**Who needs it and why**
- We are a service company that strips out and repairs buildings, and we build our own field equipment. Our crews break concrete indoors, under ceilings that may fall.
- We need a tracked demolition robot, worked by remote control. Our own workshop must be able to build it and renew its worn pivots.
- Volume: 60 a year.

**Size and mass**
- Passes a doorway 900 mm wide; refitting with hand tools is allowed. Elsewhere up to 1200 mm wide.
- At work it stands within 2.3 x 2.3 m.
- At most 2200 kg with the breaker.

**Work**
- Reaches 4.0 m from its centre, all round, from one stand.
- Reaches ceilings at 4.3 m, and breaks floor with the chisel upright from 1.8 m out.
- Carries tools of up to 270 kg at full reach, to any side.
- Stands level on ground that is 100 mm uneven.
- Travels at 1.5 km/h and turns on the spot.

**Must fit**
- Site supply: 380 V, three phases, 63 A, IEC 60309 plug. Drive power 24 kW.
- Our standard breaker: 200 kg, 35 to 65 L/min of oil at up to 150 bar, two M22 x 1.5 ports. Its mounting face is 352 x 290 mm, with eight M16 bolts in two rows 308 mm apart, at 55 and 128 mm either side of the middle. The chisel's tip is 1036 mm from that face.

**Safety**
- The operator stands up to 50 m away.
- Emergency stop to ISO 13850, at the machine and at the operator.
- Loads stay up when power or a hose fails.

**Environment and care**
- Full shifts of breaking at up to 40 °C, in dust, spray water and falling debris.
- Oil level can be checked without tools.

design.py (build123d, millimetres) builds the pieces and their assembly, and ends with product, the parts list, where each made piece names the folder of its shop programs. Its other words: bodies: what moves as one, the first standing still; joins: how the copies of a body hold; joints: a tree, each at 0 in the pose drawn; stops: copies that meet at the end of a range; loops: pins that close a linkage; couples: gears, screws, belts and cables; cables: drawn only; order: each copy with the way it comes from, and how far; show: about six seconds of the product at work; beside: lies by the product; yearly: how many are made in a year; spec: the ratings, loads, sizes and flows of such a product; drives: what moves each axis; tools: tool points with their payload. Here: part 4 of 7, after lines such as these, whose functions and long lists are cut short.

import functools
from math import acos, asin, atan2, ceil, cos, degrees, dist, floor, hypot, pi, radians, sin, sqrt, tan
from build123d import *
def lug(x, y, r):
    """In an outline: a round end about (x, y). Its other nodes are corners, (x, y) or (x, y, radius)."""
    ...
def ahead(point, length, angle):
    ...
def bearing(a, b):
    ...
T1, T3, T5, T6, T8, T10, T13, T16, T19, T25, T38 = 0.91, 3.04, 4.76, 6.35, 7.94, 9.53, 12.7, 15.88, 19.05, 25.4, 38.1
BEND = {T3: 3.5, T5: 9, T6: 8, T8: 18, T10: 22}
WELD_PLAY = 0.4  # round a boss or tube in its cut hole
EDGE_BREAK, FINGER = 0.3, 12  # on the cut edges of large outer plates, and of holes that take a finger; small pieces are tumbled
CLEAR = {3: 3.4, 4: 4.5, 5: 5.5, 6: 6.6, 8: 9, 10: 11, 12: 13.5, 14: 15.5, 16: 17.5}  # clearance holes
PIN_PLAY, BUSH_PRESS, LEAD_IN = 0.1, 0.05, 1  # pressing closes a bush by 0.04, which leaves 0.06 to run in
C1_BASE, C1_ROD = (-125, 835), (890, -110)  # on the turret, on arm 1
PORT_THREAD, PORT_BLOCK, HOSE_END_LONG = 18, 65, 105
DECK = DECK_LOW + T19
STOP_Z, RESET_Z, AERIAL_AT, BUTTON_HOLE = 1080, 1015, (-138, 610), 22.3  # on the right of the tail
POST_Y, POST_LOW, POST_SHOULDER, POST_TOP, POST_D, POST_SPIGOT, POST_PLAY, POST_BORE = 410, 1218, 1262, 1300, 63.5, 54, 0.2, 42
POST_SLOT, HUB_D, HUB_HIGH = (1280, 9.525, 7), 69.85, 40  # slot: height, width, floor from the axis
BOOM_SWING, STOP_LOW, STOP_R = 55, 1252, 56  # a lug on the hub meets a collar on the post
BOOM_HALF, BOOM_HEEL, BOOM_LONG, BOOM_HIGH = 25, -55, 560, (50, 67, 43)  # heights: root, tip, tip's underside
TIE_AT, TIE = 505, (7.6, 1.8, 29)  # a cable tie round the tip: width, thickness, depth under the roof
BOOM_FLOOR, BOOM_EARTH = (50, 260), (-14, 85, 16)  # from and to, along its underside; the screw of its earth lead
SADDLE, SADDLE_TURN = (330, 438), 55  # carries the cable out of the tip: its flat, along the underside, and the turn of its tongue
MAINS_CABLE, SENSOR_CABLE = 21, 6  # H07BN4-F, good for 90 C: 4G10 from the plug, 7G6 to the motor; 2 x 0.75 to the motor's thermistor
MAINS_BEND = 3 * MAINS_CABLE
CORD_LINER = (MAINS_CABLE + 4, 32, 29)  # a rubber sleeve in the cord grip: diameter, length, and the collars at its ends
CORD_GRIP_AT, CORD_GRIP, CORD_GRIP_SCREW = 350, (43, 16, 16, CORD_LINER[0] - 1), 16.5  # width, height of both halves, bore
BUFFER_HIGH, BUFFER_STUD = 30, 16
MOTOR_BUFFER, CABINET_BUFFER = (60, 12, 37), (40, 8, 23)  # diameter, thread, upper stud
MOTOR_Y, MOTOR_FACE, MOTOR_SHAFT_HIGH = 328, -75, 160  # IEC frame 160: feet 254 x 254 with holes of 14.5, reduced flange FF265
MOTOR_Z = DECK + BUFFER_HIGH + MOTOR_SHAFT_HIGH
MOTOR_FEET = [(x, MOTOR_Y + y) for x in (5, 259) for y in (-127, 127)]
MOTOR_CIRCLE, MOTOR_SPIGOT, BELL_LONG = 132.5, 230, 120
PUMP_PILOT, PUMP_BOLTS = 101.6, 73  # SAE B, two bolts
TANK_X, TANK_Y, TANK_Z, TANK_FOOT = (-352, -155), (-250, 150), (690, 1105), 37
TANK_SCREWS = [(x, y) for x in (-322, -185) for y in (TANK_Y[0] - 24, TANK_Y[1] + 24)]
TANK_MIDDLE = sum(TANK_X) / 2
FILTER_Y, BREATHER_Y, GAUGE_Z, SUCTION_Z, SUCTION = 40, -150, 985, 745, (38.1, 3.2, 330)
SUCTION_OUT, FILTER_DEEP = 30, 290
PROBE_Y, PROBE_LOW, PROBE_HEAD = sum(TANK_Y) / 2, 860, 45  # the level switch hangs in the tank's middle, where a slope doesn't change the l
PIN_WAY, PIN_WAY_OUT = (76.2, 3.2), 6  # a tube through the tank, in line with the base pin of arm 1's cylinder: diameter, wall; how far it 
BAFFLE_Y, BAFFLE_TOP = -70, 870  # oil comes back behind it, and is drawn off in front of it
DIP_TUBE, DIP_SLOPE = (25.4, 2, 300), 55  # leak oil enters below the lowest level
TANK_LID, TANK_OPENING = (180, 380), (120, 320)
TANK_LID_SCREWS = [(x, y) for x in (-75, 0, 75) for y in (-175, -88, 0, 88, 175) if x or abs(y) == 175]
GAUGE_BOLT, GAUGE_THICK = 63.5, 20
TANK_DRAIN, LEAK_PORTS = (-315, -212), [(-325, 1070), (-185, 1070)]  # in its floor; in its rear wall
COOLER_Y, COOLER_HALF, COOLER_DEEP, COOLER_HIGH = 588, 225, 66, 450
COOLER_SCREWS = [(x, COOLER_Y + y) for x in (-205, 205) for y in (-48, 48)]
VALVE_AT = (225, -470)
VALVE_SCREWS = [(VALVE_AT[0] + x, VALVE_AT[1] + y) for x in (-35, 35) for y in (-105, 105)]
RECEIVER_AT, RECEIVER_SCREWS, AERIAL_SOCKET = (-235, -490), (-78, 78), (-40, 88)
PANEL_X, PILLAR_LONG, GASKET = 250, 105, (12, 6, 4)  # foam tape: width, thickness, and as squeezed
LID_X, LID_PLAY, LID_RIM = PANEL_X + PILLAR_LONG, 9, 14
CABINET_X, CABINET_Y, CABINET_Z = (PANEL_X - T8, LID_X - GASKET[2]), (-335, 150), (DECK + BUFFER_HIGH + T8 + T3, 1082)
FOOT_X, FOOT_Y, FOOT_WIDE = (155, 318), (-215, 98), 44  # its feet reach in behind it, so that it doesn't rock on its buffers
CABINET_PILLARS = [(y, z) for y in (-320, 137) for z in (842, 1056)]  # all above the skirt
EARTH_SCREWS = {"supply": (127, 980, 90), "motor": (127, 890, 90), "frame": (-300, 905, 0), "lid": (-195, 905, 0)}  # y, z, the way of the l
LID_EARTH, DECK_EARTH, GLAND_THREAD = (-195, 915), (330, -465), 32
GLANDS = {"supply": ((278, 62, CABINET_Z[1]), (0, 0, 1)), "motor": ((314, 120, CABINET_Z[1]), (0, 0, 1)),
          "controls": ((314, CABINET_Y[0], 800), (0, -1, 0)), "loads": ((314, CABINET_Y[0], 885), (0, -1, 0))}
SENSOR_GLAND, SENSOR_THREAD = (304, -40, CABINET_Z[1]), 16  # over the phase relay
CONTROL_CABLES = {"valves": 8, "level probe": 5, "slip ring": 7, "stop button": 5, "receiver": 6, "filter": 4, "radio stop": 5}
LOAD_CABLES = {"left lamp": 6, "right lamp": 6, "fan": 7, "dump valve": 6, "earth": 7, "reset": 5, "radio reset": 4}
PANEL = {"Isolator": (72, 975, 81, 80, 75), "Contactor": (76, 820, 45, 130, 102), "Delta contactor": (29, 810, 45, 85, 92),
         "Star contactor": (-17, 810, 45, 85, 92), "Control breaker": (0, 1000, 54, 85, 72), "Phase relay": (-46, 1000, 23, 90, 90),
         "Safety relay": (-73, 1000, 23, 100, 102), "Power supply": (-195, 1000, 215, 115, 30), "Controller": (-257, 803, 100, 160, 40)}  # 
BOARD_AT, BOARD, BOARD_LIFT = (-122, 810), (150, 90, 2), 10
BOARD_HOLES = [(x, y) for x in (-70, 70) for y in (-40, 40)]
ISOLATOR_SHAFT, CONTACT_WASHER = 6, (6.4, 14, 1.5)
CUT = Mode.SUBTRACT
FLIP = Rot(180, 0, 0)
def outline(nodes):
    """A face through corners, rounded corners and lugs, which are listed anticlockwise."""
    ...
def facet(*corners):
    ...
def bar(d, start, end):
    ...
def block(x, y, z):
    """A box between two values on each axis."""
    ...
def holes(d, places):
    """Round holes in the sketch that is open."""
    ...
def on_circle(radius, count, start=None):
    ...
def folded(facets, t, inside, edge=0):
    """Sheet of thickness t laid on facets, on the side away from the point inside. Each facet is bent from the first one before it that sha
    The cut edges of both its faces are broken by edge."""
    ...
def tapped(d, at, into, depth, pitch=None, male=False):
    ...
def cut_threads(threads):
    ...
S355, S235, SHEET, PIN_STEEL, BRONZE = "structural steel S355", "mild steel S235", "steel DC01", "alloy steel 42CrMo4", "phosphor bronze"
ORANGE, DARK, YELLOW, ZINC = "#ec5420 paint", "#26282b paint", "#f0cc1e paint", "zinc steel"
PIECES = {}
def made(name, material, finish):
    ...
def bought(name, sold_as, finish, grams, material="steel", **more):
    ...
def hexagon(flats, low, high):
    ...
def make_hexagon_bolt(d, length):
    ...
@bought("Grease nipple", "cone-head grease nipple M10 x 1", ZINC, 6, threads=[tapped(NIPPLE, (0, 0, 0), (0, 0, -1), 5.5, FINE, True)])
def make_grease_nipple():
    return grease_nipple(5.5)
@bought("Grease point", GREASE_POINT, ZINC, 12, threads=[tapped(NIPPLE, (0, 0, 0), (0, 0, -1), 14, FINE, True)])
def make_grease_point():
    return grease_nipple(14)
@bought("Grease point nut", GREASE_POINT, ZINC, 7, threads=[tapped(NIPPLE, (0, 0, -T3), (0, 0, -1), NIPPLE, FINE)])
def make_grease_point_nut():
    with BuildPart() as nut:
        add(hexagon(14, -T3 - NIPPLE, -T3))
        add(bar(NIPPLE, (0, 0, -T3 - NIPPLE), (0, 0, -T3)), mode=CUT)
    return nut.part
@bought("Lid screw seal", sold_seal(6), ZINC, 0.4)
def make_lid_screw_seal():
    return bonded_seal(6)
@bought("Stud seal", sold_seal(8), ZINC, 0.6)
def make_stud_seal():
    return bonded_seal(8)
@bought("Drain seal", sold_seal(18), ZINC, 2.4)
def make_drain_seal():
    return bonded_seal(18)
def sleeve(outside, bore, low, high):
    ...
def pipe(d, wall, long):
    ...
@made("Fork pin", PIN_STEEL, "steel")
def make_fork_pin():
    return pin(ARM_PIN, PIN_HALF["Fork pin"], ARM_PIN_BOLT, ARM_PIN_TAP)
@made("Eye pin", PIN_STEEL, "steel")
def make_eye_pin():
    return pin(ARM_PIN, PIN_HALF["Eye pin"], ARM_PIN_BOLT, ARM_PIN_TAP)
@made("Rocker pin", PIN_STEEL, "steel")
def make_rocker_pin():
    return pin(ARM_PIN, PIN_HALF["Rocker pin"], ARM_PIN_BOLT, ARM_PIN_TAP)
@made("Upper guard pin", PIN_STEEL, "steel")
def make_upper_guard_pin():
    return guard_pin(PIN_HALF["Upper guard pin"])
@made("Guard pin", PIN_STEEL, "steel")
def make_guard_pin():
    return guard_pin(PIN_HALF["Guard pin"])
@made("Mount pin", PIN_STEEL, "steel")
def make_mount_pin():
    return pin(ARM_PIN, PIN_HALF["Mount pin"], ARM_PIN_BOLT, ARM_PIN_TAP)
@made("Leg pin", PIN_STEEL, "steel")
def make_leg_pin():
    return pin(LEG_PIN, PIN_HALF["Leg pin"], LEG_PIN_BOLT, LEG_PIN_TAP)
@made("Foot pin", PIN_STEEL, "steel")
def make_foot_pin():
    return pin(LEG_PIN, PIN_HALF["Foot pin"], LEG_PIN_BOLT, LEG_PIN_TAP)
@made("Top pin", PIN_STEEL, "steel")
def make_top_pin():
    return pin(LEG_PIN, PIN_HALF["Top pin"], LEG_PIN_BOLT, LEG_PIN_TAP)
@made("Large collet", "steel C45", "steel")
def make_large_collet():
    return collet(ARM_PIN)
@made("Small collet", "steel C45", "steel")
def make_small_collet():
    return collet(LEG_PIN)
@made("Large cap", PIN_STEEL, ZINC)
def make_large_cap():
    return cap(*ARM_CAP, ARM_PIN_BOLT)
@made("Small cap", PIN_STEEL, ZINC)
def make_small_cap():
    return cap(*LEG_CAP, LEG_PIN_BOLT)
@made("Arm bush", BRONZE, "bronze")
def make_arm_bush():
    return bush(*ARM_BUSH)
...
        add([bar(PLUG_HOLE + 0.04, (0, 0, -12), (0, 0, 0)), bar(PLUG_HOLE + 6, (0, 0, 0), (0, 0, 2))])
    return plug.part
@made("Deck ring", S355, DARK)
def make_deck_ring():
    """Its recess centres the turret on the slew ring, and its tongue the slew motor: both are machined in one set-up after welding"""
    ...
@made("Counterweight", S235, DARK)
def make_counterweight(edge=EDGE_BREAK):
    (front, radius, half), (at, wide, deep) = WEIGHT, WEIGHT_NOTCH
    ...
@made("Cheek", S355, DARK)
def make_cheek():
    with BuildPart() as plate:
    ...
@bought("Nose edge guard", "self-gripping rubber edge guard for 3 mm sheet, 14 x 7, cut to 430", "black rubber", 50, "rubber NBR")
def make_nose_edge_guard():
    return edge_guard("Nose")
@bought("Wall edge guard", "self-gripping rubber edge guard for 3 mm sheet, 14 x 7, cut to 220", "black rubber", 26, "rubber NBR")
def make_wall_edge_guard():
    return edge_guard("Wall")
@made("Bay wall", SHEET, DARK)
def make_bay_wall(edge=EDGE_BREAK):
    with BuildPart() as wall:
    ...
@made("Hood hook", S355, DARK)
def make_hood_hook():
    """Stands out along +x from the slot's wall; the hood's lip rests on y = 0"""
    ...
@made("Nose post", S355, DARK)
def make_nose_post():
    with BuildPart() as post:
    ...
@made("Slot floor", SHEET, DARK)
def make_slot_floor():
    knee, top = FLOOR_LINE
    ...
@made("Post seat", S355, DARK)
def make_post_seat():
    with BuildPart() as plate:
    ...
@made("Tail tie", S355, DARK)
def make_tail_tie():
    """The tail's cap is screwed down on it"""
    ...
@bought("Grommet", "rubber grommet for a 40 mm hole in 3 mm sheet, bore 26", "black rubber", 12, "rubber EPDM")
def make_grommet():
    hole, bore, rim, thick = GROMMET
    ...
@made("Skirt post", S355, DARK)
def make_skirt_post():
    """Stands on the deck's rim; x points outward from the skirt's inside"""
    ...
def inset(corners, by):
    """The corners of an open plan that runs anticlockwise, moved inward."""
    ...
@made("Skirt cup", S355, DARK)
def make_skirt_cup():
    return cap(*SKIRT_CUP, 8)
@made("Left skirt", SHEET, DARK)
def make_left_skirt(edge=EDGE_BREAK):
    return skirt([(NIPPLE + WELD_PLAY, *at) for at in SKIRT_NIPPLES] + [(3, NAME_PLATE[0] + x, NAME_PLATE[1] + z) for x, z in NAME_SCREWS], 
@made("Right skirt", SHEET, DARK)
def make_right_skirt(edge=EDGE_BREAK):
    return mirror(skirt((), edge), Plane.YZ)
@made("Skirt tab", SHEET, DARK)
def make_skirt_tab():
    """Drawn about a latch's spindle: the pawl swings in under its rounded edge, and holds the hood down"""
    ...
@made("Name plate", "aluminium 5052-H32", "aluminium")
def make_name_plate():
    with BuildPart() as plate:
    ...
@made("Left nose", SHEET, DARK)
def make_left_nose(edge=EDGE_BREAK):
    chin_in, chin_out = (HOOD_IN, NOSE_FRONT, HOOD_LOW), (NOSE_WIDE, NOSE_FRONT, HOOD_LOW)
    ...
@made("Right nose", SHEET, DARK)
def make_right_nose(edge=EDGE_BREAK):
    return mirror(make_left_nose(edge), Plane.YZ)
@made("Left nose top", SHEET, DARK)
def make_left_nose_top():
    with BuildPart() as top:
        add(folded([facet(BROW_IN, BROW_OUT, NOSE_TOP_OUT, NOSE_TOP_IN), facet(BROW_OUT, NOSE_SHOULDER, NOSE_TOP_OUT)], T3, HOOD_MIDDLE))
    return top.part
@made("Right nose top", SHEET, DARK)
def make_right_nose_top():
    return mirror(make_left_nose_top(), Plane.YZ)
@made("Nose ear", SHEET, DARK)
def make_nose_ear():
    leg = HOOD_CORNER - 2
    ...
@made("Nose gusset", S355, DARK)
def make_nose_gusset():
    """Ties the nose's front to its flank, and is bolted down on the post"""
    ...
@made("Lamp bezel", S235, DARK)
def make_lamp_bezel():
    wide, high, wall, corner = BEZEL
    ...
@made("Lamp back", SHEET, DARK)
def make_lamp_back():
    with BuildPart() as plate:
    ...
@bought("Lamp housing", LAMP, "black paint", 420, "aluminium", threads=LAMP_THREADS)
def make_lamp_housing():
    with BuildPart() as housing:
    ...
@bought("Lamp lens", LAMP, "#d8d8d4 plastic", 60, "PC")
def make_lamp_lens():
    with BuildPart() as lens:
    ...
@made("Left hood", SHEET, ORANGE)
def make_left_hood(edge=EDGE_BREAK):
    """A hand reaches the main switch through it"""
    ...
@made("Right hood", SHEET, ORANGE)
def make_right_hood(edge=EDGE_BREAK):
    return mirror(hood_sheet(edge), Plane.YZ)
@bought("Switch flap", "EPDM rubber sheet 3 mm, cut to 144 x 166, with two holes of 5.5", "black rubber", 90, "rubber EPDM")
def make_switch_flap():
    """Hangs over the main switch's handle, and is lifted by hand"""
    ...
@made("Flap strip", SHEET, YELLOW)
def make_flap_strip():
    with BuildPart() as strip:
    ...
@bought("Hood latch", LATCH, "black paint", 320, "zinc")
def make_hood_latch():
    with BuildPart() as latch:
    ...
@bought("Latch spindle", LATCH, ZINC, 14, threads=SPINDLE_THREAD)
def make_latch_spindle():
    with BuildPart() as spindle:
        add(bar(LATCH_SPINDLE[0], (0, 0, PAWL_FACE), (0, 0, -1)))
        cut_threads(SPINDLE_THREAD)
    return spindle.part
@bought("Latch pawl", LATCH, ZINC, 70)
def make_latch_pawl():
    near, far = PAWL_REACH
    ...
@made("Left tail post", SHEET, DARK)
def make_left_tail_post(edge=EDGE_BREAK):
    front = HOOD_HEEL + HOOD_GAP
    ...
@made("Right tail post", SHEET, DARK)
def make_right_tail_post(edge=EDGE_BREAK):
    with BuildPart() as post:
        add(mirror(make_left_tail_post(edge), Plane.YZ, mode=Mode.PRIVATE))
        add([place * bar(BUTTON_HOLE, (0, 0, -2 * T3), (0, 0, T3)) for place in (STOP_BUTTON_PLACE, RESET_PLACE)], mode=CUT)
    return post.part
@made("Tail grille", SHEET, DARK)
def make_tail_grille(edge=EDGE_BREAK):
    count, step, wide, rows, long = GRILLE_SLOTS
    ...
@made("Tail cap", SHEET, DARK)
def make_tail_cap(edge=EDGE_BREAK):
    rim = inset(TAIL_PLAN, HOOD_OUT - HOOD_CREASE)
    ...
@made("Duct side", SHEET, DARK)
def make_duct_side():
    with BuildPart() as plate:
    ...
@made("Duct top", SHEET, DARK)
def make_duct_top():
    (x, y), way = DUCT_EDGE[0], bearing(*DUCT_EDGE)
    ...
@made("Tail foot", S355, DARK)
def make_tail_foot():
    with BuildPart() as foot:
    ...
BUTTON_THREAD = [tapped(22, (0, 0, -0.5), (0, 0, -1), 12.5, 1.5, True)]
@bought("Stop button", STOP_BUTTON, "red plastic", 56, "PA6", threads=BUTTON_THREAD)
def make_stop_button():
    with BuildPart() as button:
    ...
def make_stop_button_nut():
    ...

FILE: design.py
@bought("Panel nut", "lock nut M22 x 1.5 for panel fittings, nylon", "grey plastic", 4, "PA6", threads=PIECES["Stop button nut"]["threads"])
def make_panel_nut():
    return make_stop_button_nut()


@bought("Reset button", "flush push button for a 22 mm hole, blue, one NO contact, 24 V, IP67", "blue plastic", 40, "PA6", threads=BUTTON_THREAD)
def make_reset_button():
    with BuildPart() as button:
        with BuildSketch(Plane.XZ):
            add(outline([(0, -47), (10, -47), (10, -13), (11, -13), (11, 0), (14.75, 0), (14.75, 11, 2), (11, 11), (11, 9), (0, 9)]))
        revolve(axis=Axis.Z)
    return button.part


@bought("Aerial", "low vandal-proof dome aerial 433 MHz for a 22 mm hole, with coaxial lead, IP67", "black plastic", 120, "PA6", threads=BUTTON_THREAD)
def make_aerial():
    with BuildPart() as aerial:
        with BuildSketch(Plane.XZ):
            add(outline([(0, -13), (11, -13), (11, 0), (22, 0), (19, 32, 10), (0, 32)]))
        revolve(axis=Axis.Z)
    return aerial.part


# ======== Cable arm and plug
@made("Cable post", S355, ORANGE)
def make_cable_post():
    (height, wide, deepest), spigot = POST_SLOT, (POST_SPIGOT - POST_PLAY) / 2
    with BuildPart() as post:
        with BuildSketch(Plane.XZ):
            Polygon((POST_BORE / 2, POST_LOW), (POST_D / 2, POST_LOW), (POST_D / 2, POST_SHOULDER), (spigot, POST_SHOULDER), (spigot, POST_TOP - LEAD_IN),
                    (spigot - LEAD_IN, POST_TOP), (POST_BORE / 2 + LEAD_IN, POST_TOP), (POST_BORE / 2, POST_TOP - LEAD_IN), align=None)
        revolve(axis=Axis.Z)
        add(block((-POST_D, POST_D), (deepest, POST_D), (height - wide / 2, height + wide / 2)), mode=CUT)  # the hub's screw runs here, and keeps it from lifting
    return post.part


@made("Cable hub", S355, ORANGE)
def make_cable_hub():
    with BuildPart() as hub:
        add(sleeve(HUB_D, POST_SPIGOT, POST_SHOULDER, POST_SHOULDER + HUB_HIGH))
        add(bar(8, (0, 0, POST_SLOT[0]), (0, HUB_D, POST_SLOT[0])), mode=CUT)
    return hub.part


@made("Post collar", S355, ORANGE)
def make_post_collar():
    heel = (0, T16 / 2 / sin(radians(BOOM_SWING)))
    with BuildPart() as collar:
        with BuildSketch():
            Circle(STOP_R)
            Rectangle(2 * STOP_R, STOP_R, align=(Align.CENTER, Align.MAX), mode=Mode.INTERSECT)
            Circle(POST_D / 2 + T10)
            holes(POST_D + WELD_PLAY, [(0, 0)])
            Polygon(heel, *(ahead(heel, 3 * STOP_R, -90 + way * BOOM_SWING) for way in (-1, 1)), align=None, mode=CUT)
        extrude(amount=T10)
    return collar.part


@made("Hub lug", S355, ORANGE)
def make_hub_lug():
    with BuildPart() as plate:
        with BuildSketch(Plane.YZ):
            add(outline([(-STOP_R, STOP_LOW), (-HUB_D / 2, STOP_LOW), (-HUB_D / 2, POST_SHOULDER + HUB_HIGH - 2), (-STOP_R, POST_SHOULDER + HUB_HIGH - 14, 8)]))
        extrude(amount=T16 / 2, both=True)
    return plate.part


BOOM_ROOF, BOOM_ROOT = -20, 60  # its roof starts here, and its underside starts to rise here


@made("Cable boom", SHEET, ORANGE)
def make_cable_boom(edge=EDGE_BREAK):
    root, tip, under = BOOM_HIGH
    side = outline([(BOOM_HEEL, 0, 10), (BOOM_ROOT, 0), (BOOM_LONG, under, 10), (BOOM_LONG, tip), (BOOM_ROOF, root), (BOOM_HEEL, root - 7, 28)])
    with BuildPart() as boom:
        roof = facet((-BOOM_HALF, BOOM_ROOF, root), (BOOM_HALF, BOOM_ROOF, root), (BOOM_HALF, BOOM_LONG, tip), (-BOOM_HALF, BOOM_LONG, tip))
        add(folded([roof, *(Plane.YZ.offset(x) * side for x in (-BOOM_HALF, BOOM_HALF))], T3, (0, 0, 20), edge))
    return boom.part


@bought("Cable tie", "cable tie 7.6 x 300, weatherproof nylon", "black plastic", 3, "PA6")
def make_cable_tie():
    """Drawn about the cable, with the boom along -z."""
    wide, thick, deep = TIE
    half, top, low = BOOM_HALF + T3, CORD_GRIP[1] + T3, CORD_GRIP[1] - deep
    with BuildPart() as tie:
        with BuildSketch():
            for out, mode in ((thick, Mode.ADD), (0, CUT)):
                corners = (half + out, low - out, 1 + out), (half + out, top + out, BEND[T3] + T3 + out)
                add(outline([*corners, *((-x, y, r) for x, y, r in reversed(corners))]), mode=mode)
        extrude(amount=wide / 2, both=True)
        add(block((-half - thick - 5, -half - thick), (0, 9), (-6, 6)))
    return tie.part


@made("Cable boom floor", SHEET, ORANGE)
def make_cable_boom_floor():
    return web(2 * BOOM_HALF, BOOM_FLOOR[1] - BOOM_FLOOR[0], T3)

@made("Cable saddle", S355, DARK)
def make_cable_saddle():
    """Welded between the boom's sides. The lead bends over its tongue, which bears a pull of 1 kN"""
    (start, knee), top = SADDLE, MAINS_BEND - MAINS_CABLE / 2
    with BuildPart() as saddle:
        with BuildSketch():
            add(outline([(-BOOM_HALF, start), (BOOM_HALF, start), (BOOM_HALF, knee), (-BOOM_HALF, knee)]))
        extrude(amount=T5)
        with BuildSketch(Plane.XZ.offset(-knee)):
            Rectangle(2 * BOOM_HALF, T5, align=(Align.CENTER, Align.MIN))
        revolve(axis=Axis((0, knee, T5 - top), (-1, 0, 0)), revolution_arc=SADDLE_TURN)
    return saddle.part


@made("Boom earth pad", S235, ORANGE)
def make_boom_earth_pad():
    with BuildPart() as pad:
        with BuildSketch():
            Rectangle(2 * BOOM_HALF, 24)
            holes(6, [(BOOM_EARTH[0], 0)])
        extrude(amount=T8)
    return pad.part


@bought("Cord grip liner", "slit rubber cable sleeve with two collars, 21 x 25 x 32", "black rubber", 11, "rubber CR")
def make_cord_grip_liner():
    """The grip squeezes it onto the cable"""
    d, long, collar = CORD_LINER
    with BuildPart() as liner:
        add([bar(d, (0, 0, -T13 / 2), (0, 0, T13 / 2)), *(bar(collar, (0, 0, way * T13 / 2), (0, 0, way * long / 2)) for way in (-1, 1))])
        add(bar(MAINS_CABLE, (0, 0, -long), (0, 0, long)), mode=CUT)
    return liner.part


def cord_grip(high, hole):
    """Half of the clamp that takes the trailing cable's pull"""
    wide, *_, bore = CORD_GRIP
    with BuildPart() as half:
        with BuildSketch():
            Rectangle(wide, high, align=(Align.CENTER, Align.MIN))
            Circle(bore / 2, mode=CUT)
        extrude(amount=T13 / 2, both=True)
        add([bar(hole, (x, 0, 0), (x, high, 0)) for x in (-CORD_GRIP_SCREW, CORD_GRIP_SCREW)], mode=CUT)
    return half.part


@made("Cord grip seat", S235, ORANGE)
def make_cord_grip_seat():
    return cord_grip(CORD_GRIP[1], 5)


@made("Cord grip cap", S235, ZINC)
def make_cord_grip_cap():
    return cord_grip(CORD_GRIP[2], CLEAR[5])


# The robot carries the pins, and the site's trailing cable, which is left out, the sockets.
MAINS_PLUG = "mains plug and connector IEC 60309, 63 A 400 V, 3 poles and earth, IP67"


@bought("Supply plug", MAINS_PLUG, "#a9adb0 plastic", 900, "PA6")
def make_supply_plug():
    with BuildPart() as plug:
        with BuildSketch(Plane.XZ):
            Polygon((0, 0), (22, 0), (25, -6), (25, -42), (30, -46), (30, -62), (33, -64), (44, -135), (52, -140), (52, -158), (56, -160), (56, -182),
                    (0, -182), align=None)
        revolve(axis=Axis.Z)
        add([bar(96, (0, 54, -105), (0, 72, -102)), block((-12, 12), (40, 66), (-165, -140))])  # its cap, parked
    return plug.part


@bought("Supply plug ring", MAINS_PLUG, "#d8392c plastic", 350, "PA6")
def make_supply_plug_ring():
    with BuildPart() as ring:
        add([bar(92, (0, 0, -182), (0, 0, -236)), bar(102, (0, 0, -222), (0, 0, -240))])
        add([bar(8, (*at, -182), (*at, -222)) for at in on_circle(46, 12)])
    return ring.part


@bought("Supply socket", MAINS_PLUG, "#a9adb0 plastic", 450, "PA6")
def make_supply_socket():
    with BuildPart() as socket:
        with BuildSketch(Plane.XZ):
            Polygon((0, -240), (44, -240), (42, -258), (33, -290), (32, -335), (36, -337), (36, -352), (27, -356), (25, -385), (0, -385), align=None)
        revolve(axis=Axis.Z)
    return socket.part


# ======== Power unit: drawn along +z from the motor's flange toward the pump, y up
MOTOR = ("three-phase pump motor 24 kW 380 V 47 A 1454 rpm, six leads for star-delta, with winding thermistor on a gland of its own, "
         "built to order on IEC frame 160 B35 with a short shaft")
PUMP = "load-sensing axial piston pump 45 cm3, 250 bar, SAE B, regulator with power limit and shuttle valve"
MOTOR_THREADS = [tapped(12, (*at, 0), (0, 0, -1), 22) for at in on_circle(MOTOR_CIRCLE, 4)]
BELL_THREADS = [tapped(12, (x, 0, BELL_LONG), (0, 0, -1), 22) for x in (-PUMP_BOLTS, PUMP_BOLTS)]
COUPLING_SCREWS = 45, 98
COUPLING_THREADS = [tapped(8, (0, 40, z), (0, -1, 0), 30) for z in COUPLING_SCREWS]
MOTOR_FOOT_HIGH, MOTOR_FOOT_HOLE, MOTOR_GLAND, MOTOR_SENSOR_GLAND = 18, 14.5, (30, 240, -375), (-30, 235, -375)


@bought("Motor", MOTOR, "#2f5f8f paint", 88000, "aluminium", threads=MOTOR_THREADS)
def make_motor():
    with BuildPart() as motor:
        add([bar(262, (0, 0, -350), (0, 0, 0)), bar(300, (0, 0, -24), (0, 0, 0)), bar(MOTOR_SPIGOT - 0.05, (0, 0, 0), (0, 0, 4)),
             bar(304, (0, 0, -425), (0, 0, -360))])
        add(bar(240, (0, 0, -365), (0, 0, -345)))
        with BuildSketch(Plane.XY.offset(-40)):  # cooling fins
            with PolarLocations(138, 24):
                Rectangle(24, 5)
        extrude(amount=-305)
        add([block((-65, 65), (120, 215), (-400, -260)), bar(39, MOTOR_GLAND, Vector(MOTOR_GLAND) - (0, 30, 0)),
             bar(20, MOTOR_SENSOR_GLAND, Vector(MOTOR_SENSOR_GLAND) - (0, 30, 0))])  # terminal box, with glands for the windings and the thermistor
        for x, y in MOTOR_FEET:
            across, along = MOTOR_Y - y, MOTOR_FACE - x
            add([block((across * 1.2, across * 0.5), (-MOTOR_SHAFT_HIGH, MOTOR_FOOT_HIGH - MOTOR_SHAFT_HIGH), (along - 25, along + 25)),
                 block((across * 0.78, across * 0.5), (-MOTOR_SHAFT_HIGH, -80), (along - 25, along + 25))])
            add(bar(MOTOR_FOOT_HOLE, (across, -MOTOR_SHAFT_HIGH, along), (across, MOTOR_FOOT_HIGH - MOTOR_SHAFT_HIGH, along)), mode=CUT)
            add(bar(36, (across, MOTOR_FOOT_HIGH - MOTOR_SHAFT_HIGH, along), (across, -20, along)), mode=CUT)
        add([bar(50.1, (0, 0, -340), (0, 0, 4)), bar(161, (0, 0, -300), (0, 0, -60))], mode=CUT)
        cut_threads(MOTOR_THREADS)
    return motor.part


@bought("Motor rotor", MOTOR, "steel", 36000)
def make_motor_rotor():
    with BuildPart() as rotor:
        add([bar(160, (0, 0, -295), (0, 0, -65)), bar(50, (0, 0, -339), (0, 0, 12)), bar(42, (0, 0, 12), (0, 0, 66)), block((0, 24), (-6, 6), (18, 62))])
    return rotor.part


@bought("Coupling", "elastomer jaw coupling, 325 Nm, keyed bores 42 and 22.2", "steel", 2600, threads=COUPLING_THREADS)
def make_coupling():
    with BuildPart() as coupling:
        add(bar(80, (0, 0, 12), (0, 0, 112)))
        add([bar(42.03, (0, 0, 12), (0, 0, 70)), block((0, 24.3), (-6.02, 6.02), (12, 70)), bar(22.23, (0, 0, 78), (0, 0, 112)),
             block((0, 14.2), (-3.2, 3.2), (78, 112))], mode=CUT)
        cut_threads(COUPLING_THREADS)
    return coupling.part


@bought("Bell housing", "bell housing, IEC flange 265 to SAE B", "aluminium", 4200, "aluminium", threads=BELL_THREADS)
def make_bell_housing():
    with BuildPart() as bell:
        with BuildSketch(Plane.XZ):
            Polygon((MOTOR_SPIGOT / 2, 0), (150, 0), (150, 16), (116, 16), (92, BELL_LONG - 24), (92, BELL_LONG), (PUMP_PILOT / 2, BELL_LONG),
                    (PUMP_PILOT / 2, BELL_LONG - 24),
                    (82, BELL_LONG - 24), (108, 6), (MOTOR_SPIGOT / 2, 6), align=None)
        revolve(axis=Axis.Z)
        add([bar(CLEAR[12], (*at, 0), (*at, 16)) for at in on_circle(MOTOR_CIRCLE, 4)] +
            [bar(24, (0, 0, COUPLING_SCREWS[1]), (0, 120, COUPLING_SCREWS[1]))], mode=CUT)
        cut_threads(BELL_THREADS)
    return bell.part


@bought("Bell plug", "ribbed blanking plug for a 24 mm hole", "black plastic", 4, "HDPE")
def make_bell_plug():
    with BuildPart() as plug:  # closes the way to the coupling's screw
        add(bar(24.04, (0, 80, COUPLING_SCREWS[1]), (0, 98, COUPLING_SCREWS[1])))
    return plug.part


@bought("Pump", PUMP, "#3a4048 paint", 19500, "cast iron")
def make_pump():
    with BuildPart() as pump:
        with BuildSketch(Plane.XY.offset(BELL_LONG)):
            add(outline([lug(PUMP_BOLTS, 0, 16), lug(0, 0, 62), lug(-PUMP_BOLTS, 0, 16), lug(0, 0, 62)]))
            holes(CLEAR[12], [(-PUMP_BOLTS, 0), (PUMP_BOLTS, 0)])
        extrude(amount=14)
        with BuildSketch(Plane.XY.offset(BELL_LONG + 14)):
            RectangleRounded(116, 132, 40)
        extrude(amount=145)
        add(bar(PUMP_PILOT - 0.05, (0, 0, BELL_LONG - 6), (0, 0, BELL_LONG)))
        inlet = MOTOR_FACE - TANK_MIDDLE
        add([block((-30, 30), (60, 105), (BELL_LONG + 60, BELL_LONG + 150)), block((-25, 58), (SUCTION_Z - MOTOR_Z - 26, -60), (inlet - 26, inlet + 26))])  # regulator, inlet elbow
        add(bar(30.1, (0, 0, BELL_LONG - 6), (0, 0, BELL_LONG + 130)), mode=CUT)
    return pump.part


@bought("Pump shaft", PUMP, "steel", 860)
def make_pump_shaft():
    with BuildPart() as shaft:
        add([bar(22.2, (0, 0, 80), (0, 0, BELL_LONG - 6)), block((0, 13.9), (-3.17, 3.17), (82, 110)), bar(30, (0, 0, BELL_LONG - 6), (0, 0, BELL_LONG + 129))])
    return shaft.part


def buffer_threads(d, thread, stud):
    return [tapped(thread, (0, 0, 0), (0, 0, -1), BUFFER_STUD, male=True), tapped(thread, (0, 0, BUFFER_HIGH), (0, 0, 1), stud, male=True)]


def rubber_buffer(d, thread, stud):
    with BuildPart() as mount:
        add([bar(d, (0, 0, 0), (0, 0, BUFFER_HIGH)), bar(thread, (0, 0, -BUFFER_STUD), (0, 0, BUFFER_HIGH + stud))])
    return mount.part


@bought("Rubber mount", "rubber buffer mount 60 x 30 M12, studs 16 and 37 mm", "black rubber", 240, threads=buffer_threads(*MOTOR_BUFFER))
def make_rubber_mount():
    return rubber_buffer(*MOTOR_BUFFER)


@bought("Cabinet mount", "rubber buffer mount 40 x 30 M8, studs 16 and 23 mm", "black rubber", 90, threads=buffer_threads(*CABINET_BUFFER))
def make_cabinet_mount():
    return rubber_buffer(*CABINET_BUFFER)


# ======== Oil tank, cooler and valves
TANK_INSIDE = TANK_MIDDLE, sum(TANK_Y) / 2, sum(TANK_Z) / 2
LID_HOLES = {FILTER_Y: (72, 48, 90), BREATHER_Y: (40, 32, 90), PROBE_Y: (30, 28, 0)}  # opening, half the spread of the screws, and their way


def lid_screws(y):
    _, spread, way = LID_HOLES[y]
    return on_circle(spread, 2, way)


def tank_half(corner, a, b):
    with BuildPart() as half:
        add(folded([facet(*((x, y, z) for (x, z), y in ((corner, TANK_Y[0]), (corner, TANK_Y[1]), (end, TANK_Y[1]), (end, TANK_Y[0]))))
                    for end in (a, b)], T3, TANK_INSIDE))
        add(bar(PIN_WAY[0] + WELD_PLAY, (TANK_X[0] - T3, *C1_BASE), (TANK_X[1] + T3, *C1_BASE)), mode=CUT)
    return half.part


@made("Tank bottom", SHEET, DARK)
def make_tank_bottom():
    with BuildPart() as half:
        add(tank_half((TANK_X[0], TANK_Z[0]), (TANK_X[0], TANK_Z[1]), (TANK_X[1], TANK_Z[0])))
        add(bar(PORT_THREAD + 2, (*TANK_DRAIN, TANK_Z[0]), (*TANK_DRAIN, TANK_Z[0] - T3)), mode=CUT)
    return half.part


@made("Tank top", SHEET, DARK)
def make_tank_top():
    with BuildPart() as half:
        add(tank_half((TANK_X[1], TANK_Z[1]), (TANK_X[1], TANK_Z[0]), (TANK_X[0], TANK_Z[1])))
        with BuildSketch(Plane.XY.offset(TANK_Z[1])):
            with Locations(TANK_INSIDE[:2]):
                RectangleRounded(*TANK_OPENING, 20)
        extrude(amount=T3, mode=CUT)
    return half.part


@made("Tank top pad", S235, DARK)
def make_tank_top_pad():
    """Welded on all round; the tank's top closes its tapped holes."""
    with BuildPart() as pad:
        with BuildSketch():
            RectangleRounded(*TANK_LID, 15)
            RectangleRounded(*TANK_OPENING, 20, mode=CUT)
            holes(6, TANK_LID_SCREWS)
        extrude(amount=T8)
    return pad.part


@made("Tank lid", S235, DARK)
def make_tank_lid():
    """Carries filter, breather and level probe, and comes off for cleaning. It is bedded on liquid gasket."""
    with BuildPart() as lid:
        with BuildSketch():
            RectangleRounded(*TANK_LID, 15)
            holes(CLEAR[6], TANK_LID_SCREWS)
            for y, (opening, *_) in LID_HOLES.items():
                with Locations((0, y - TANK_INSIDE[1])):
                    holes(opening, [(0, 0)])
                    holes(6, lid_screws(y))
        extrude(amount=T6)
    return lid.part


@made("Tank baffle", SHEET, DARK)
def make_tank_baffle():
    (x0, x1), low, clip = TANK_X, TANK_Z[0], 14
    with BuildPart() as plate:
        with BuildSketch(Plane.XZ):  # its clipped corners let the tank drain
            Polygon((x0 + clip, low), (x1 - clip, low), (x1, low + clip), (x1, BAFFLE_TOP), (x0, BAFFLE_TOP), (x0, low + clip), align=None)
            holes(SUCTION[0] + 2 * WELD_PLAY, [(TANK_MIDDLE, SUCTION_Z)])
        extrude(amount=T3)
    return plate.part


@made("Dip tube", S235, DARK)
def make_dip_tube():
    d, wall, long = DIP_TUBE
    with BuildPart() as tube:
        add(Pos(0, 0, -d) * pipe(d, wall, long + d))
        split(bisect_by=Plane.XY.rotated((0, -DIP_SLOPE, 0)))
    return tube.part


@made("Gauge pad", S235, DARK)
def make_gauge_pad():
    with BuildPart() as pad:
        with BuildSketch():
            SlotCenterToCenter(2 * GAUGE_BOLT, 40, rotation=90)
            holes(12, [(0, -GAUGE_BOLT), (0, GAUGE_BOLT)])
        extrude(amount=T13)
    return pad.part


@made("Tank boss", S235, DARK)
def make_tank_boss():
    with BuildPart() as boss:
        with BuildSketch():
            Circle(40 / 2)
            Circle(PORT_THREAD / 2, mode=CUT)
        extrude(amount=T13)
    return boss.part


@bought("Drain plug", "screw plug DIN908 M18x1.5, steel, hexagon socket 8", ZINC, 33, threads=[tapped(PORT_THREAD, (0, 0, 0), (0, 0, -1), 12, 1.5, True)])
def make_drain_plug():
    with BuildPart() as plug:
        add([bar(PORT_THREAD, (0, 0, -12), (0, 0, 0)), bar(23, (0, 0, 0), (0, 0, 4))])
        add(hexagon(8, -3.5, 4), mode=CUT)
    return plug.part


def tank_end(y, way, openings):
    """An end wall that runs down to a foot."""
    x0, x1, top, low, toe = TANK_X[0] - T3, TANK_X[1] + T3, TANK_Z[1] + T3, DECK + T3, y + way * TANK_FOOT
    wall = y + way * T3
    with BuildPart() as end:
        add(folded([facet((x0, wall, low), (x1, wall, low), (x1, wall, top), (x0, wall, top)),
                    facet((x0, wall, low), (x1, wall, low), (x1, toe, low), (x0, toe, low))], T3, (TANK_MIDDLE, toe, top)))
        add([bar(CLEAR[8], (*at, DECK), (*at, low)) for at in TANK_SCREWS] + [bar(d, (x, y, z), (x, wall, z)) for d, x, z in openings], mode=CUT)
    return end.part


@made("Tank front", SHEET, DARK)
def make_tank_front():
    return tank_end(TANK_Y[0], -1, [(14, TANK_MIDDLE, GAUGE_Z + way * GAUGE_BOLT) for way in (-1, 1)])


@made("Tank rear", SHEET, DARK)
def make_tank_rear():
    return tank_end(TANK_Y[1], 1, [(SUCTION[0] + WELD_PLAY, TANK_MIDDLE, SUCTION_Z), *((PORT_THREAD + 2, *at) for at in LEAK_PORTS)])


PIN_WAY_LONG = TANK_X[1] - TANK_X[0] + 2 * (T3 + PIN_WAY_OUT)


@made("Pin way", S235, DARK)
def make_pin_way():
    """With the right hood lifted off, a socket, the cap and the cylinder's pin pass through it; a slide hammer draws the pin by its thread."""
    return pipe(*PIN_WAY, PIN_WAY_LONG)


@made("Suction stub", S235, DARK)
def make_suction_stub():
    return pipe(*SUCTION)


def lid_fitting(y, below, above):
    opening, screws = LID_HOLES[y][0], lid_screws(y)
    with BuildPart() as unit:
        with BuildSketch():
            add(outline([node for at in screws for node in (lug(*at, 10), lug(0, 0, opening / 2 + 4))]))
            holes(CLEAR[6], screws)
        extrude(amount=6)
        add([bar(opening - 2, (0, 0, -below), (0, 0, 0)), bar(opening + 4, (0, 0, 0), (0, 0, above))])
    return unit.part


@bought("Return filter", "tank-top return filter 10 micron, 100 L/min, with outlet tube, blockage switch and flange gasket", "aluminium", 1100, "aluminium")
def make_return_filter():
    return lid_fitting(FILTER_Y, FILTER_DEEP, 70)


@bought("Breather", "filler breather 40 mm, with flange gasket", "black plastic", 150, "PA6")
def make_breather():
    return lid_fitting(BREATHER_Y, 70, 48)


@bought("Level probe", "tank-top oil level and temperature switch 24 V, float in a stilling tube 260 long, with flange gasket and M12 plug", "aluminium", 320,
        "aluminium")
def make_level_probe():
    return lid_fitting(PROBE_Y, TANK_Z[1] + T3 + T8 + T6 - PROBE_LOW, PROBE_HEAD)


GAUGE = "oil sight gauge 127 mm with two hollow M12 bolts and their O-rings"


@bought("Oil gauge", GAUGE, "aluminium", 260, "aluminium")
def make_oil_gauge():
    with BuildPart() as gauge:
        with BuildSketch():
            SlotCenterToCenter(2 * GAUGE_BOLT, 32, rotation=90)
            holes(12.1, [(0, -GAUGE_BOLT), (0, GAUGE_BOLT)])
        extrude(amount=GAUGE_THICK)
        add(block((-8, 8), (-42, 42), (GAUGE_THICK - 3, GAUGE_THICK)), mode=CUT)  # window
    return gauge.part


@bought("Gauge bolt", GAUGE, ZINC, 35, threads=[tapped(12, (0, 0, -GAUGE_THICK), (0, 0, -1), T13, male=True)])
def make_gauge_bolt():
    return make_hexagon_bolt(12, GAUGE_THICK + T13)


@bought("Oil cooler", "oil cooler 8 kW with cold-start bypass valve, two inlets and fan 24 V 90 W", "aluminium", 11000, "aluminium")
def make_oil_cooler():
    middle = DECK + 245
    with BuildPart() as cooler:
        add([block((-190, 190), (COOLER_Y - 28, COOLER_Y + 28), (DECK + 45, DECK + 445)), bar(330, (0, COOLER_Y - 75, middle), (0, COOLER_Y, middle))])
        add([block((x * 185, x * COOLER_HALF), (COOLER_Y - COOLER_DEEP / 2, COOLER_Y + COOLER_DEEP / 2), (DECK, DECK + COOLER_HIGH)) for x in (-1, 1)])
        add([block((x * 185, x * COOLER_HALF), (COOLER_Y - 60, COOLER_Y + 60), (DECK, DECK + 5)) for x in (-1, 1)])
        add(bar(310, (0, COOLER_Y - 75, middle), (0, COOLER_Y - 28, middle)), mode=CUT)
        add(bar(110, (0, COOLER_Y - 95, middle), (0, COOLER_Y - 28, middle)))
        add([Pos(0, COOLER_Y - 52, middle) * Rot(0, 360 * k / 7, 0) * Rot(30, 0, 0) * block((45, 150), (-1.5, 1.5), (-28, 28)) for k in range(7)])  # fan blades
        add([block((-180, 180), (COOLER_Y + 20, COOLER_Y + 28), (z, z + 14)) for z in range(round(DECK) + 58, round(DECK) + 430, 24)], mode=CUT)
        add([bar(CLEAR[8], (*at, DECK), (*at, DECK + 5)) for at in COOLER_SCREWS], mode=CUT)
    return cooler.part


VALVE_SECTIONS, VALVE_PORT_Z = [VALVE_AT[1] - 75 + 30 * k for k in range(6)], DECK + 100


@bought("Upper valve bank", "proportional valve bank, 6 sections for arm, slew and breaker, pressure limiters at 170 bar in the four sections "
        "for arms and tool, relief and dump valve, pressure sensor, 24 V, 250 bar",
        "#3a4048 paint", 22000, "cast iron")
def make_upper_valve_bank():
    x, y = VALVE_AT
    with BuildPart() as bank:
        add([block((x - 48, x + 48), (y - 115, y + 115), (DECK, DECK + 12)), block((x - 44, x + 44), (y - 95, y + 95), (DECK, DECK + 85))])
        for at in VALVE_SECTIONS:
            add([block((x - 48, x + 48), (at - 14, at + 14), (DECK + 12, VALVE_PORT_Z - 10)), bar(27, (x - 82, at, DECK + 45), (x + 82, at, DECK + 45))])
            add([Pos(x + side * 22, at, 0) * hexagon(22, VALVE_PORT_Z - 10, VALVE_PORT_Z) for side in (-1, 1)])
        add(block((x - 25, x + 25), (y + 90, y + 125), (DECK, VALVE_PORT_Z)))  # inlet section
        add([bar(CLEAR[8], (*at, DECK), (*at, DECK + 12)) for at in VALVE_SCREWS], mode=CUT)
    return bank.part


# ======== Electrics
@bought("Radio receiver", "radio receiver 24 V with two-channel stop output, reset contact and a socket for an outside aerial, 300 m", "black plastic", 1200, "PA6")
def make_radio_receiver():
    with BuildPart() as receiver:
        with BuildSketch():
            RectangleRounded(70, 180, 10)
            holes(CLEAR[8], [(0, y) for y in RECEIVER_SCREWS])
        extrude(amount=6)
        with BuildSketch():
            RectangleRounded(130, 126, 12)
        extrude(amount=70)
        add(bar(12, (AERIAL_SOCKET[0], 0, 70), (AERIAL_SOCKET[0], 0, AERIAL_SOCKET[1])))
    return receiver.part


def gland_place(name):
    at, way = GLANDS[name]
    return Plane(origin=at, z_dir=way).location


def pan(back, front, grown, inside):
    """A folded tray whose inside is the cabinet's, grown on all sides; its corners are welded up."""
    rim = [(CABINET_Y[a] + grown * (2 * a - 1), CABINET_Z[b] + grown * (2 * b - 1)) for a, b in ((0, 0), (1, 0), (1, 1), (0, 1))]
    walls = [(ahead(a, 0.3, bearing(a, b)), ahead(b, 0.3, bearing(b, a))) for a, b in zip(rim, rim[1:] + rim[:1])]
    return folded([facet(*((back, *at) for at in rim))] + [facet((back, *a), (back, *b), (front, *b), (front, *a)) for a, b in walls], T3, (inside, 0, 900))


def cabinet_plan(grown, corner, mode=Mode.ADD):
    with Locations((sum(CABINET_Y) / 2, sum(CABINET_Z) / 2)):
        RectangleRounded(CABINET_Y[1] - CABINET_Y[0] + 2 * grown, CABINET_Z[1] - CABINET_Z[0] + 2 * grown, corner, mode=mode)


@made("Cabinet", SHEET, "#c9cbc8 paint")
def make_cabinet():
    with BuildPart() as box:
        add(pan(*CABINET_X, 0, CABINET_X[1]))
        add([bar(CLEAR[8], (FOOT_X[1], y, CABINET_Z[0] - T3), (FOOT_X[1], y, CABINET_Z[0])) for y in FOOT_Y], mode=CUT)
        add([gland_place(name) * bar(GLAND_THREAD + 0.5, (0, 0, 0), (0, 0, T3)) for name in GLANDS], mode=CUT)
        add(Pos(*SENSOR_GLAND) * bar(SENSOR_THREAD + 0.5, (0, 0, 0), (0, 0, T3)), mode=CUT)
    return box.part


@made("Cabinet foot", S355, "#c9cbc8 paint")
def make_cabinet_foot():
    with BuildPart() as foot:
        with BuildSketch():
            with Locations((sum(FOOT_X) / 2, 0)):
                RectangleRounded(FOOT_X[1] - FOOT_X[0] + 28, FOOT_WIDE, 10)
            holes(CLEAR[8], [(x, 0) for x in FOOT_X])
        extrude(amount=T8)
    return foot.part


@made("Cabinet panel", S235, "#c9cbc8 paint")
def make_cabinet_panel():
    """Welded to the cabinet's back, which closes its tapped holes."""
    with BuildPart() as panel:
        with BuildSketch(Plane.YZ.offset(CABINET_X[0])):
            cabinet_plan(-5, 6)
            for y, z, wide, high in [unit[:4] for unit in PANEL.values() if unit[2] > 50] + [(*BOARD_AT, BOARD[0] - 20, BOARD[1])]:
                with Locations((y, z)):
                    RectangleRounded(wide - 16, high - 16, 10, mode=CUT)
            holes(6, CABINET_PILLARS + [at[:2] for at in EARTH_SCREWS.values()])
            holes(4, [at for name in PANEL for at in panel_screws(name)])
            holes(3, [(BOARD_AT[0] + y, BOARD_AT[1] + z) for y, z in BOARD_HOLES])
        extrude(amount=T8)
    return panel.part


@made("Cabinet lid", SHEET, "#c9cbc8 paint")
def make_cabinet_lid():
    with BuildPart() as lid:
        add(pan(LID_X, LID_X - LID_RIM, T3 + LID_PLAY, PANEL_X))
        add([bar(d, (LID_X, *at), (LID_X + T3, *at)) for d, row in ((CLEAR[6], CABINET_PILLARS), (BUTTON_HOLE, [PANEL["Isolator"][:2]])) for at in row], mode=CUT)
    return lid.part


@made("Earth pad", S235, "#c9cbc8 paint")
def make_earth_pad():
    with BuildPart() as pad:
        with BuildSketch():
            RectangleRounded(30, 24, 4)
            Circle(6 / 2, mode=CUT)
        extrude(amount=T8)
    return pad.part


@bought("Lid gasket", "self-adhesive closed-cell EPDM foam tape 12 x 6", "black foam", 20, "foam")
def make_lid_gasket():
    wide, thick, _ = GASKET
    with BuildPart() as tape:  # drawn free; the cabinet's rim presses into it until the lid meets its pillars
        with BuildSketch(Plane.YZ.offset(LID_X)):
            cabinet_plan((T3 + wide) / 2, 6)
            cabinet_plan((T3 - wide) / 2, 1, CUT)
        extrude(amount=-thick)
    return tape.part


def standoff_threads(d, long):
    return [tapped(d, (0, 0, 0), (0, 0, -1), 6, male=True), tapped(d, (0, 0, long), (0, 0, -1), min(2.5 * d, long - 2))]


def standoff(d, flats, long):
    with BuildPart() as part:
        add([hexagon(flats, 0, long), bar(d, (0, 0, -6), (0, 0, 0))])
        cut_threads(standoff_threads(d, long)[1:])
    return part.part


@bought("Lid pillar", "male-female hexagon standoff M6 x 105 + 6, 10 across flats, steel", ZINC, 80, threads=standoff_threads(6, PILLAR_LONG))
def make_lid_pillar():
    return standoff(6, 10, PILLAR_LONG)


@bought("Board standoff", "brass board spacer M3 x 10 with a 6 mm stud", "brass", 2, "brass", threads=standoff_threads(3, BOARD_LIFT))
def make_board_standoff():
    return standoff(3, 5.5, BOARD_LIFT)


@bought("Earth lug", "ring terminal M6 for 10 mm2, tinned copper", "tin", 4, "copper")
def make_earth_lug():
    with BuildPart() as terminal:
        with BuildSketch():
            add(outline([lug(0, 0, 7), (22, -4), (22, 4)]))
            holes(CLEAR[6], [(0, 0)])
        extrude(amount=2)
        add(bar(8, (10, 0, 4), (24, 0, 4)))
    return terminal.part


@bought("Contact washer", "toothed conical contact washer M6, 6.4 x 14 x 1.5, spring steel", ZINC, 1.4)
def make_contact_washer():
    bore, outside, thick = CONTACT_WASHER
    return pipe(outside, (outside - bore) / 2, thick)  # as it is pressed flat


GLAND = "cable gland M32 x 1.5, cable 11 to 21 mm or an insert with several holes, nylon, IP68"
GLAND_THREADS = [tapped(GLAND_THREAD, (0, 0, T3), (0, 0, -1), 14, 1.5, True)]


def insert_holes(cables):
    """Where each cable passes a gland's insert: six at most on a circle, and one in the middle."""
    return dict(zip(cables, [*on_circle(8.5, min(len(cables), 6)), (0, 0)]))


def gland(ways):
    with BuildPart() as part:
        add([bar(GLAND_THREAD, (0, 0, T3 - 14), (0, 0, T3)), hexagon(41, T3, T3 + 7), bar(39, (0, 0, T3), (0, 0, T3 + 28))])
        add([bar(d, (*at, -20), (*at, 40)) for d, at in ways], mode=CUT)
    return part.part


@bought("Cable gland", GLAND, "light grey plastic", 45, "PA6", threads=GLAND_THREADS)
def make_cable_gland():
    return gland([(MAINS_CABLE, (0, 0))])


@bought("Control gland", GLAND, "light grey plastic", 50, "PA6", threads=GLAND_THREADS)
def make_control_gland():
    return gland(zip(CONTROL_CABLES.values(), insert_holes(CONTROL_CABLES).values()))


@bought("Load gland", GLAND, "light grey plastic", 50, "PA6", threads=GLAND_THREADS)
def make_load_gland():
    return gland(zip(LOAD_CABLES.values(), insert_holes(LOAD_CABLES).values()))


SMALL_GLAND = "cable gland M16 x 1.5, cable 4 to 8 mm, nylon, IP68"


@bought("Sensor gland", SMALL_GLAND, "light grey plastic", 8, "PA6", threads=[tapped(SENSOR_THREAD, (0, 0, T3), (0, 0, -1), 10, 1.5, True)])
def make_sensor_gland():
    with BuildPart() as part:
        add([bar(SENSOR_THREAD, (0, 0, T3 - 10), (0, 0, T3)), hexagon(20, T3, T3 + 5), bar(19, (0, 0, T3), (0, 0, T3 + 22))])
        add(bar(SENSOR_CABLE, (0, 0, -20), (0, 0, 40)), mode=CUT)
    return part.part


@bought("Sensor gland nut", SMALL_GLAND, "light grey plastic", 2, "PA6", threads=[tapped(SENSOR_THREAD, (0, 0, 0), (0, 0, -1), 5, 1.5)])
def make_sensor_gland_nut():
    with BuildPart() as nut:
        add(hexagon(22, -5, 0))
        add(bar(SENSOR_THREAD, (0, 0, -5), (0, 0, 0)), mode=CUT)
    return nut.part


@bought("Gland nut", GLAND, "light grey plastic", 8, "PA6", threads=[tapped(GLAND_THREAD, (0, 0, 0), (0, 0, -1), 7, 1.5)])
def make_gland_nut():
    with BuildPart() as nut:
        add(hexagon(41, -7, 0))
        add(bar(GLAND_THREAD, (0, 0, -7), (0, 0, 0)), mode=CUT)
    return nut.part


def panel_screws(name):
    y, z, wide, high, deep = PANEL[name]
    return [(y, z - high / 2 - 7), (y, z + high / 2 + 7)]


def panel_unit(name):
    """A unit on the cabinet's panel, with a row of terminals above and below."""
    _, _, wide, high, deep = PANEL[name]
    with BuildPart() as unit:
        with BuildSketch():
            Rectangle(18, high + 26)
            holes(CLEAR[4], [(0, -high / 2 - 7), (0, high / 2 + 7)])
        extrude(amount=4)
        add([block((-wide / 2, wide / 2), (-high / 2, high / 2), (0, 0.65 * deep)), block((-wide / 2, wide / 2), (16 - high / 2, high / 2 - 16), (0, deep))])
    return unit.part


def square_shaft(flats, low, high):
    return block((-flats / 2, flats / 2), (-flats / 2, flats / 2), (low, high))


@bought("Isolator", "isolator switch with fuses, 3 poles, 63 A 400 V, with a shaft for a door handle", "grey plastic", 600, "PA6")
def make_isolator():
    with BuildPart() as unit:
        add([panel_unit("Isolator"), square_shaft(ISOLATOR_SHAFT, PANEL["Isolator"][4], PILLAR_LONG)])
    return unit.part


@bought("Isolator handle", "door-coupling main switch handle for a 22 mm hole, red on yellow, padlockable, interlocks the lid, IP65", "red plastic", 70, "PA6",
        threads=BUTTON_THREAD)
def make_isolator_handle():
    with BuildPart() as handle:  # under the flap in the left hood; it is drawn switched on
        add([bar(22, (0, 0, -13), (0, 0, 0)), bar(54, (0, 0, 0), (0, 0, 8)), block((-6, 6), (-25, 25), (8, 22))])
        add([square_shaft(ISOLATOR_SHAFT + 0.3, -13, 0), bar(7, (-6, 14, 15), (6, 14, 15))], mode=CUT)
    return handle.part


@bought("Contactor", "line contactor 32 A 400 V with overload relay 23 to 32 A and mirror contact, coil 24 V", "grey plastic", 900, "PA6")
def make_contactor():
    return panel_unit("Contactor")


@bought("Delta contactor", "contactor 32 A 400 V with star-delta timer block and mirror contact, coil 24 V", "grey plastic", 650, "PA6")
def make_delta_contactor():
    return panel_unit("Delta contactor")


@bought("Star contactor", "contactor 25 A 400 V with star bridge, interlock and mirror contact, coil 24 V", "grey plastic", 600, "PA6")
def make_star_contactor():
    return panel_unit("Star contactor")


@bought("Control breaker", "miniature circuit breaker C 4 A 400 V, 3 poles", "light grey plastic", 360, "PA6")
def make_control_breaker():
    return panel_unit("Control breaker")


@bought("Phase relay", "phase-sequence and thermistor relay 400 V", "light grey plastic", 150, "PA6")
def make_phase_relay():
    return panel_unit("Phase relay")


@bought("Safety relay", "two-channel safety relay 24 V, monitored manual reset, feedback loop, three safety contacts 8 A", "yellow plastic", 200, "PA6")
def make_safety_relay():
    return panel_unit("Safety relay")


@bought("Power supply", "enclosed power supply, 380 V to 24 V, 350 W, 14.6 A", "aluminium", 800, "aluminium")
def make_power_supply():
    return panel_unit("Power supply")


@bought("Controller", "mobile machine controller 24 V, 16 proportional outputs on a supply of their own, CAN", "aluminium", 700, "aluminium")
def make_controller():
    return panel_unit("Controller")


@made("Distribution board", "FR4", "green")
def make_distribution_board():
    with BuildPart() as board:
        with BuildSketch():
            Rectangle(*BOARD[:2])
            holes(3.2, BOARD_HOLES)
        extrude(amount=BOARD[2])
    return board.part


# ======== Radio control box: its front faces -y
REMOTE = "radio control box with two joysticks, start switch, reset and override buttons, stop button, battery and waist belt"


def remote_plan(half, front, back):
    return outline([(-half, back, 22), (-half, front + 28, 45), (0, front - 6, 210), (half, front + 28, 45), (half, back, 22)])


@bought("Control box", REMOTE, "#2b2b2d plastic", 1750, "PA6")
def make_control_box():
    with BuildPart() as box:
        for z, half, front, back in ((0, 108, -66, 60), (18, 124, -80, 70), (62, 134, -88, 76), (66, 137, -91, 78), (112, 139, -93, 78)):
            with BuildSketch(Plane.XY.offset(z)):
                add(remote_plan(half, front, back))
        loft(ruled=True)
        with BuildSketch(Plane.XY.offset(112)):  # guard rail
            add(remote_plan(145, -99, 82))
            add(remote_plan(129, -83, 66), mode=CUT)
        extrude(amount=44)
        fillet(box.edges().group_by(Axis.Z)[-1], 5)
        with BuildSketch(Plane.XZ.offset(20)):  # it dips in front of the stop button
            Polygon((-48, 126), (48, 126), (84, 161), (-84, 161), align=None)
        extrude(amount=100, mode=CUT)
        add(block((-150, 150), (-50, 48), (116, 138)), mode=CUT)
        for x in (-88, 88):  # joysticks
            add([Solid.make_cone(26, 10, 34, Plane(origin=(x, 12, 112))), bar(12, (x, 12, 140), (x, 12, 165)), bar(32, (x, 12, 158), (x, 12, 184))])
        add([block((x - 12, x + 12), (28, 46), (112, 158)) for x in (-36, 0, 36)])  # paddles
        add([bar(7, (x, -28, 112), (x, -32, 138)) for x in (-54, -34, 34, 54)])  # toggle switches
    return box.part


@bought("Control box stop", REMOTE, "red plastic", 20, "PA6")
def make_control_box_stop():
    with BuildPart() as button:
        add([bar(22, (0, -52, 112), (0, -52, 130)), bar(36, (0, -52, 128), (0, -52, 146))])
        fillet(button.edges().group_by(Axis.Z)[-1], 6)
    return button.part


def webbing(nodes, low, high):
    """A band 5 thick that stands on edge along the nodes."""
    corners = [node[:2] for node in nodes]
    inner = [(*corner, *(r for r in node[2:])) for corner, node in zip(inset(corners, 5), nodes)]
    return Solid.extrude(Pos(0, 0, low) * outline(nodes + inner[::-1]), (0, 0, high - low))


BELT_END = (-222, 205), (-185, 75)


@bought("Belt pad", REMOTE, "black fabric", 180, "fabric")
def make_belt_pad():
    with BuildPart() as pad:
        add(webbing([(60, 78), (60, 120, 20), (-100, 140, 40), (*BELT_END[0], 8), BELT_END[1]], 0, 100))
        with BuildSketch(Plane.YZ.offset(-60)):
            add(outline([(70, 0), (112, 105, 30), (215, 25), (215, 110), (70, 110)]))
        extrude(amount=-200, mode=CUT)
    return pad.part


@bought("Belt tab", REMOTE, "red fabric", 20, "fabric")
def make_belt_tab():
    with BuildPart() as tab:
        with BuildSketch(Plane(origin=(*BELT_END[0], 0), x_dir=(*ahead((0, 0), 1, bearing(*BELT_END)), 0),
                               z_dir=(*ahead((0, 0), 1, bearing(*BELT_END) - 90), 0))):
            with Locations((72, 38)):
                RectangleRounded(62, 30, 4, rotation=55)
        extrude(amount=3)
    return tab.part

@bought("Belt strap", REMOTE, "red fabric", 50, "fabric")
def make_belt_strap():
    with BuildPart() as strap:
        add(webbing([(-100, 78), (-100, 108, 8), (-160, 104, 20), (-162, 62, 8), (-146, 50)], 62, 104))
    return strap.part


# ======== Putting it together
HERE = Location()
X, Y, Z = Vector(1, 0, 0), Vector(0, 1, 0), Vector(0, 0, 1)
BOTH_FACES = HERE, FLIP
SIDES = {"left": 1, "right": -1}
LEG_PINS = "Leg pin", "Foot pin", "Top pin"
PLACES, BODIES, JOINS, GROUPS, JOINTS, LOOPS, COUPLES, STOPS, DRIVES = {}, {"frame": []}, [], [], [], [], [], [], []


def facing(at, way):
    return Plane(origin=at, z_dir=way).location


def plain(vector):
    return [round(value, 5) for value in vector]


def spot(frame, point=(0, 0, 0)):
    return plain((frame * Pos(*point)).position)


def heading(frame, way=Z):
    return plain((frame * Pos(way)).position - frame.position)


def beyond(side, start, t):
    """Where a plate starts that lies from start to start + t on one side of the middle."""
    return start if side > 0 else -start - t
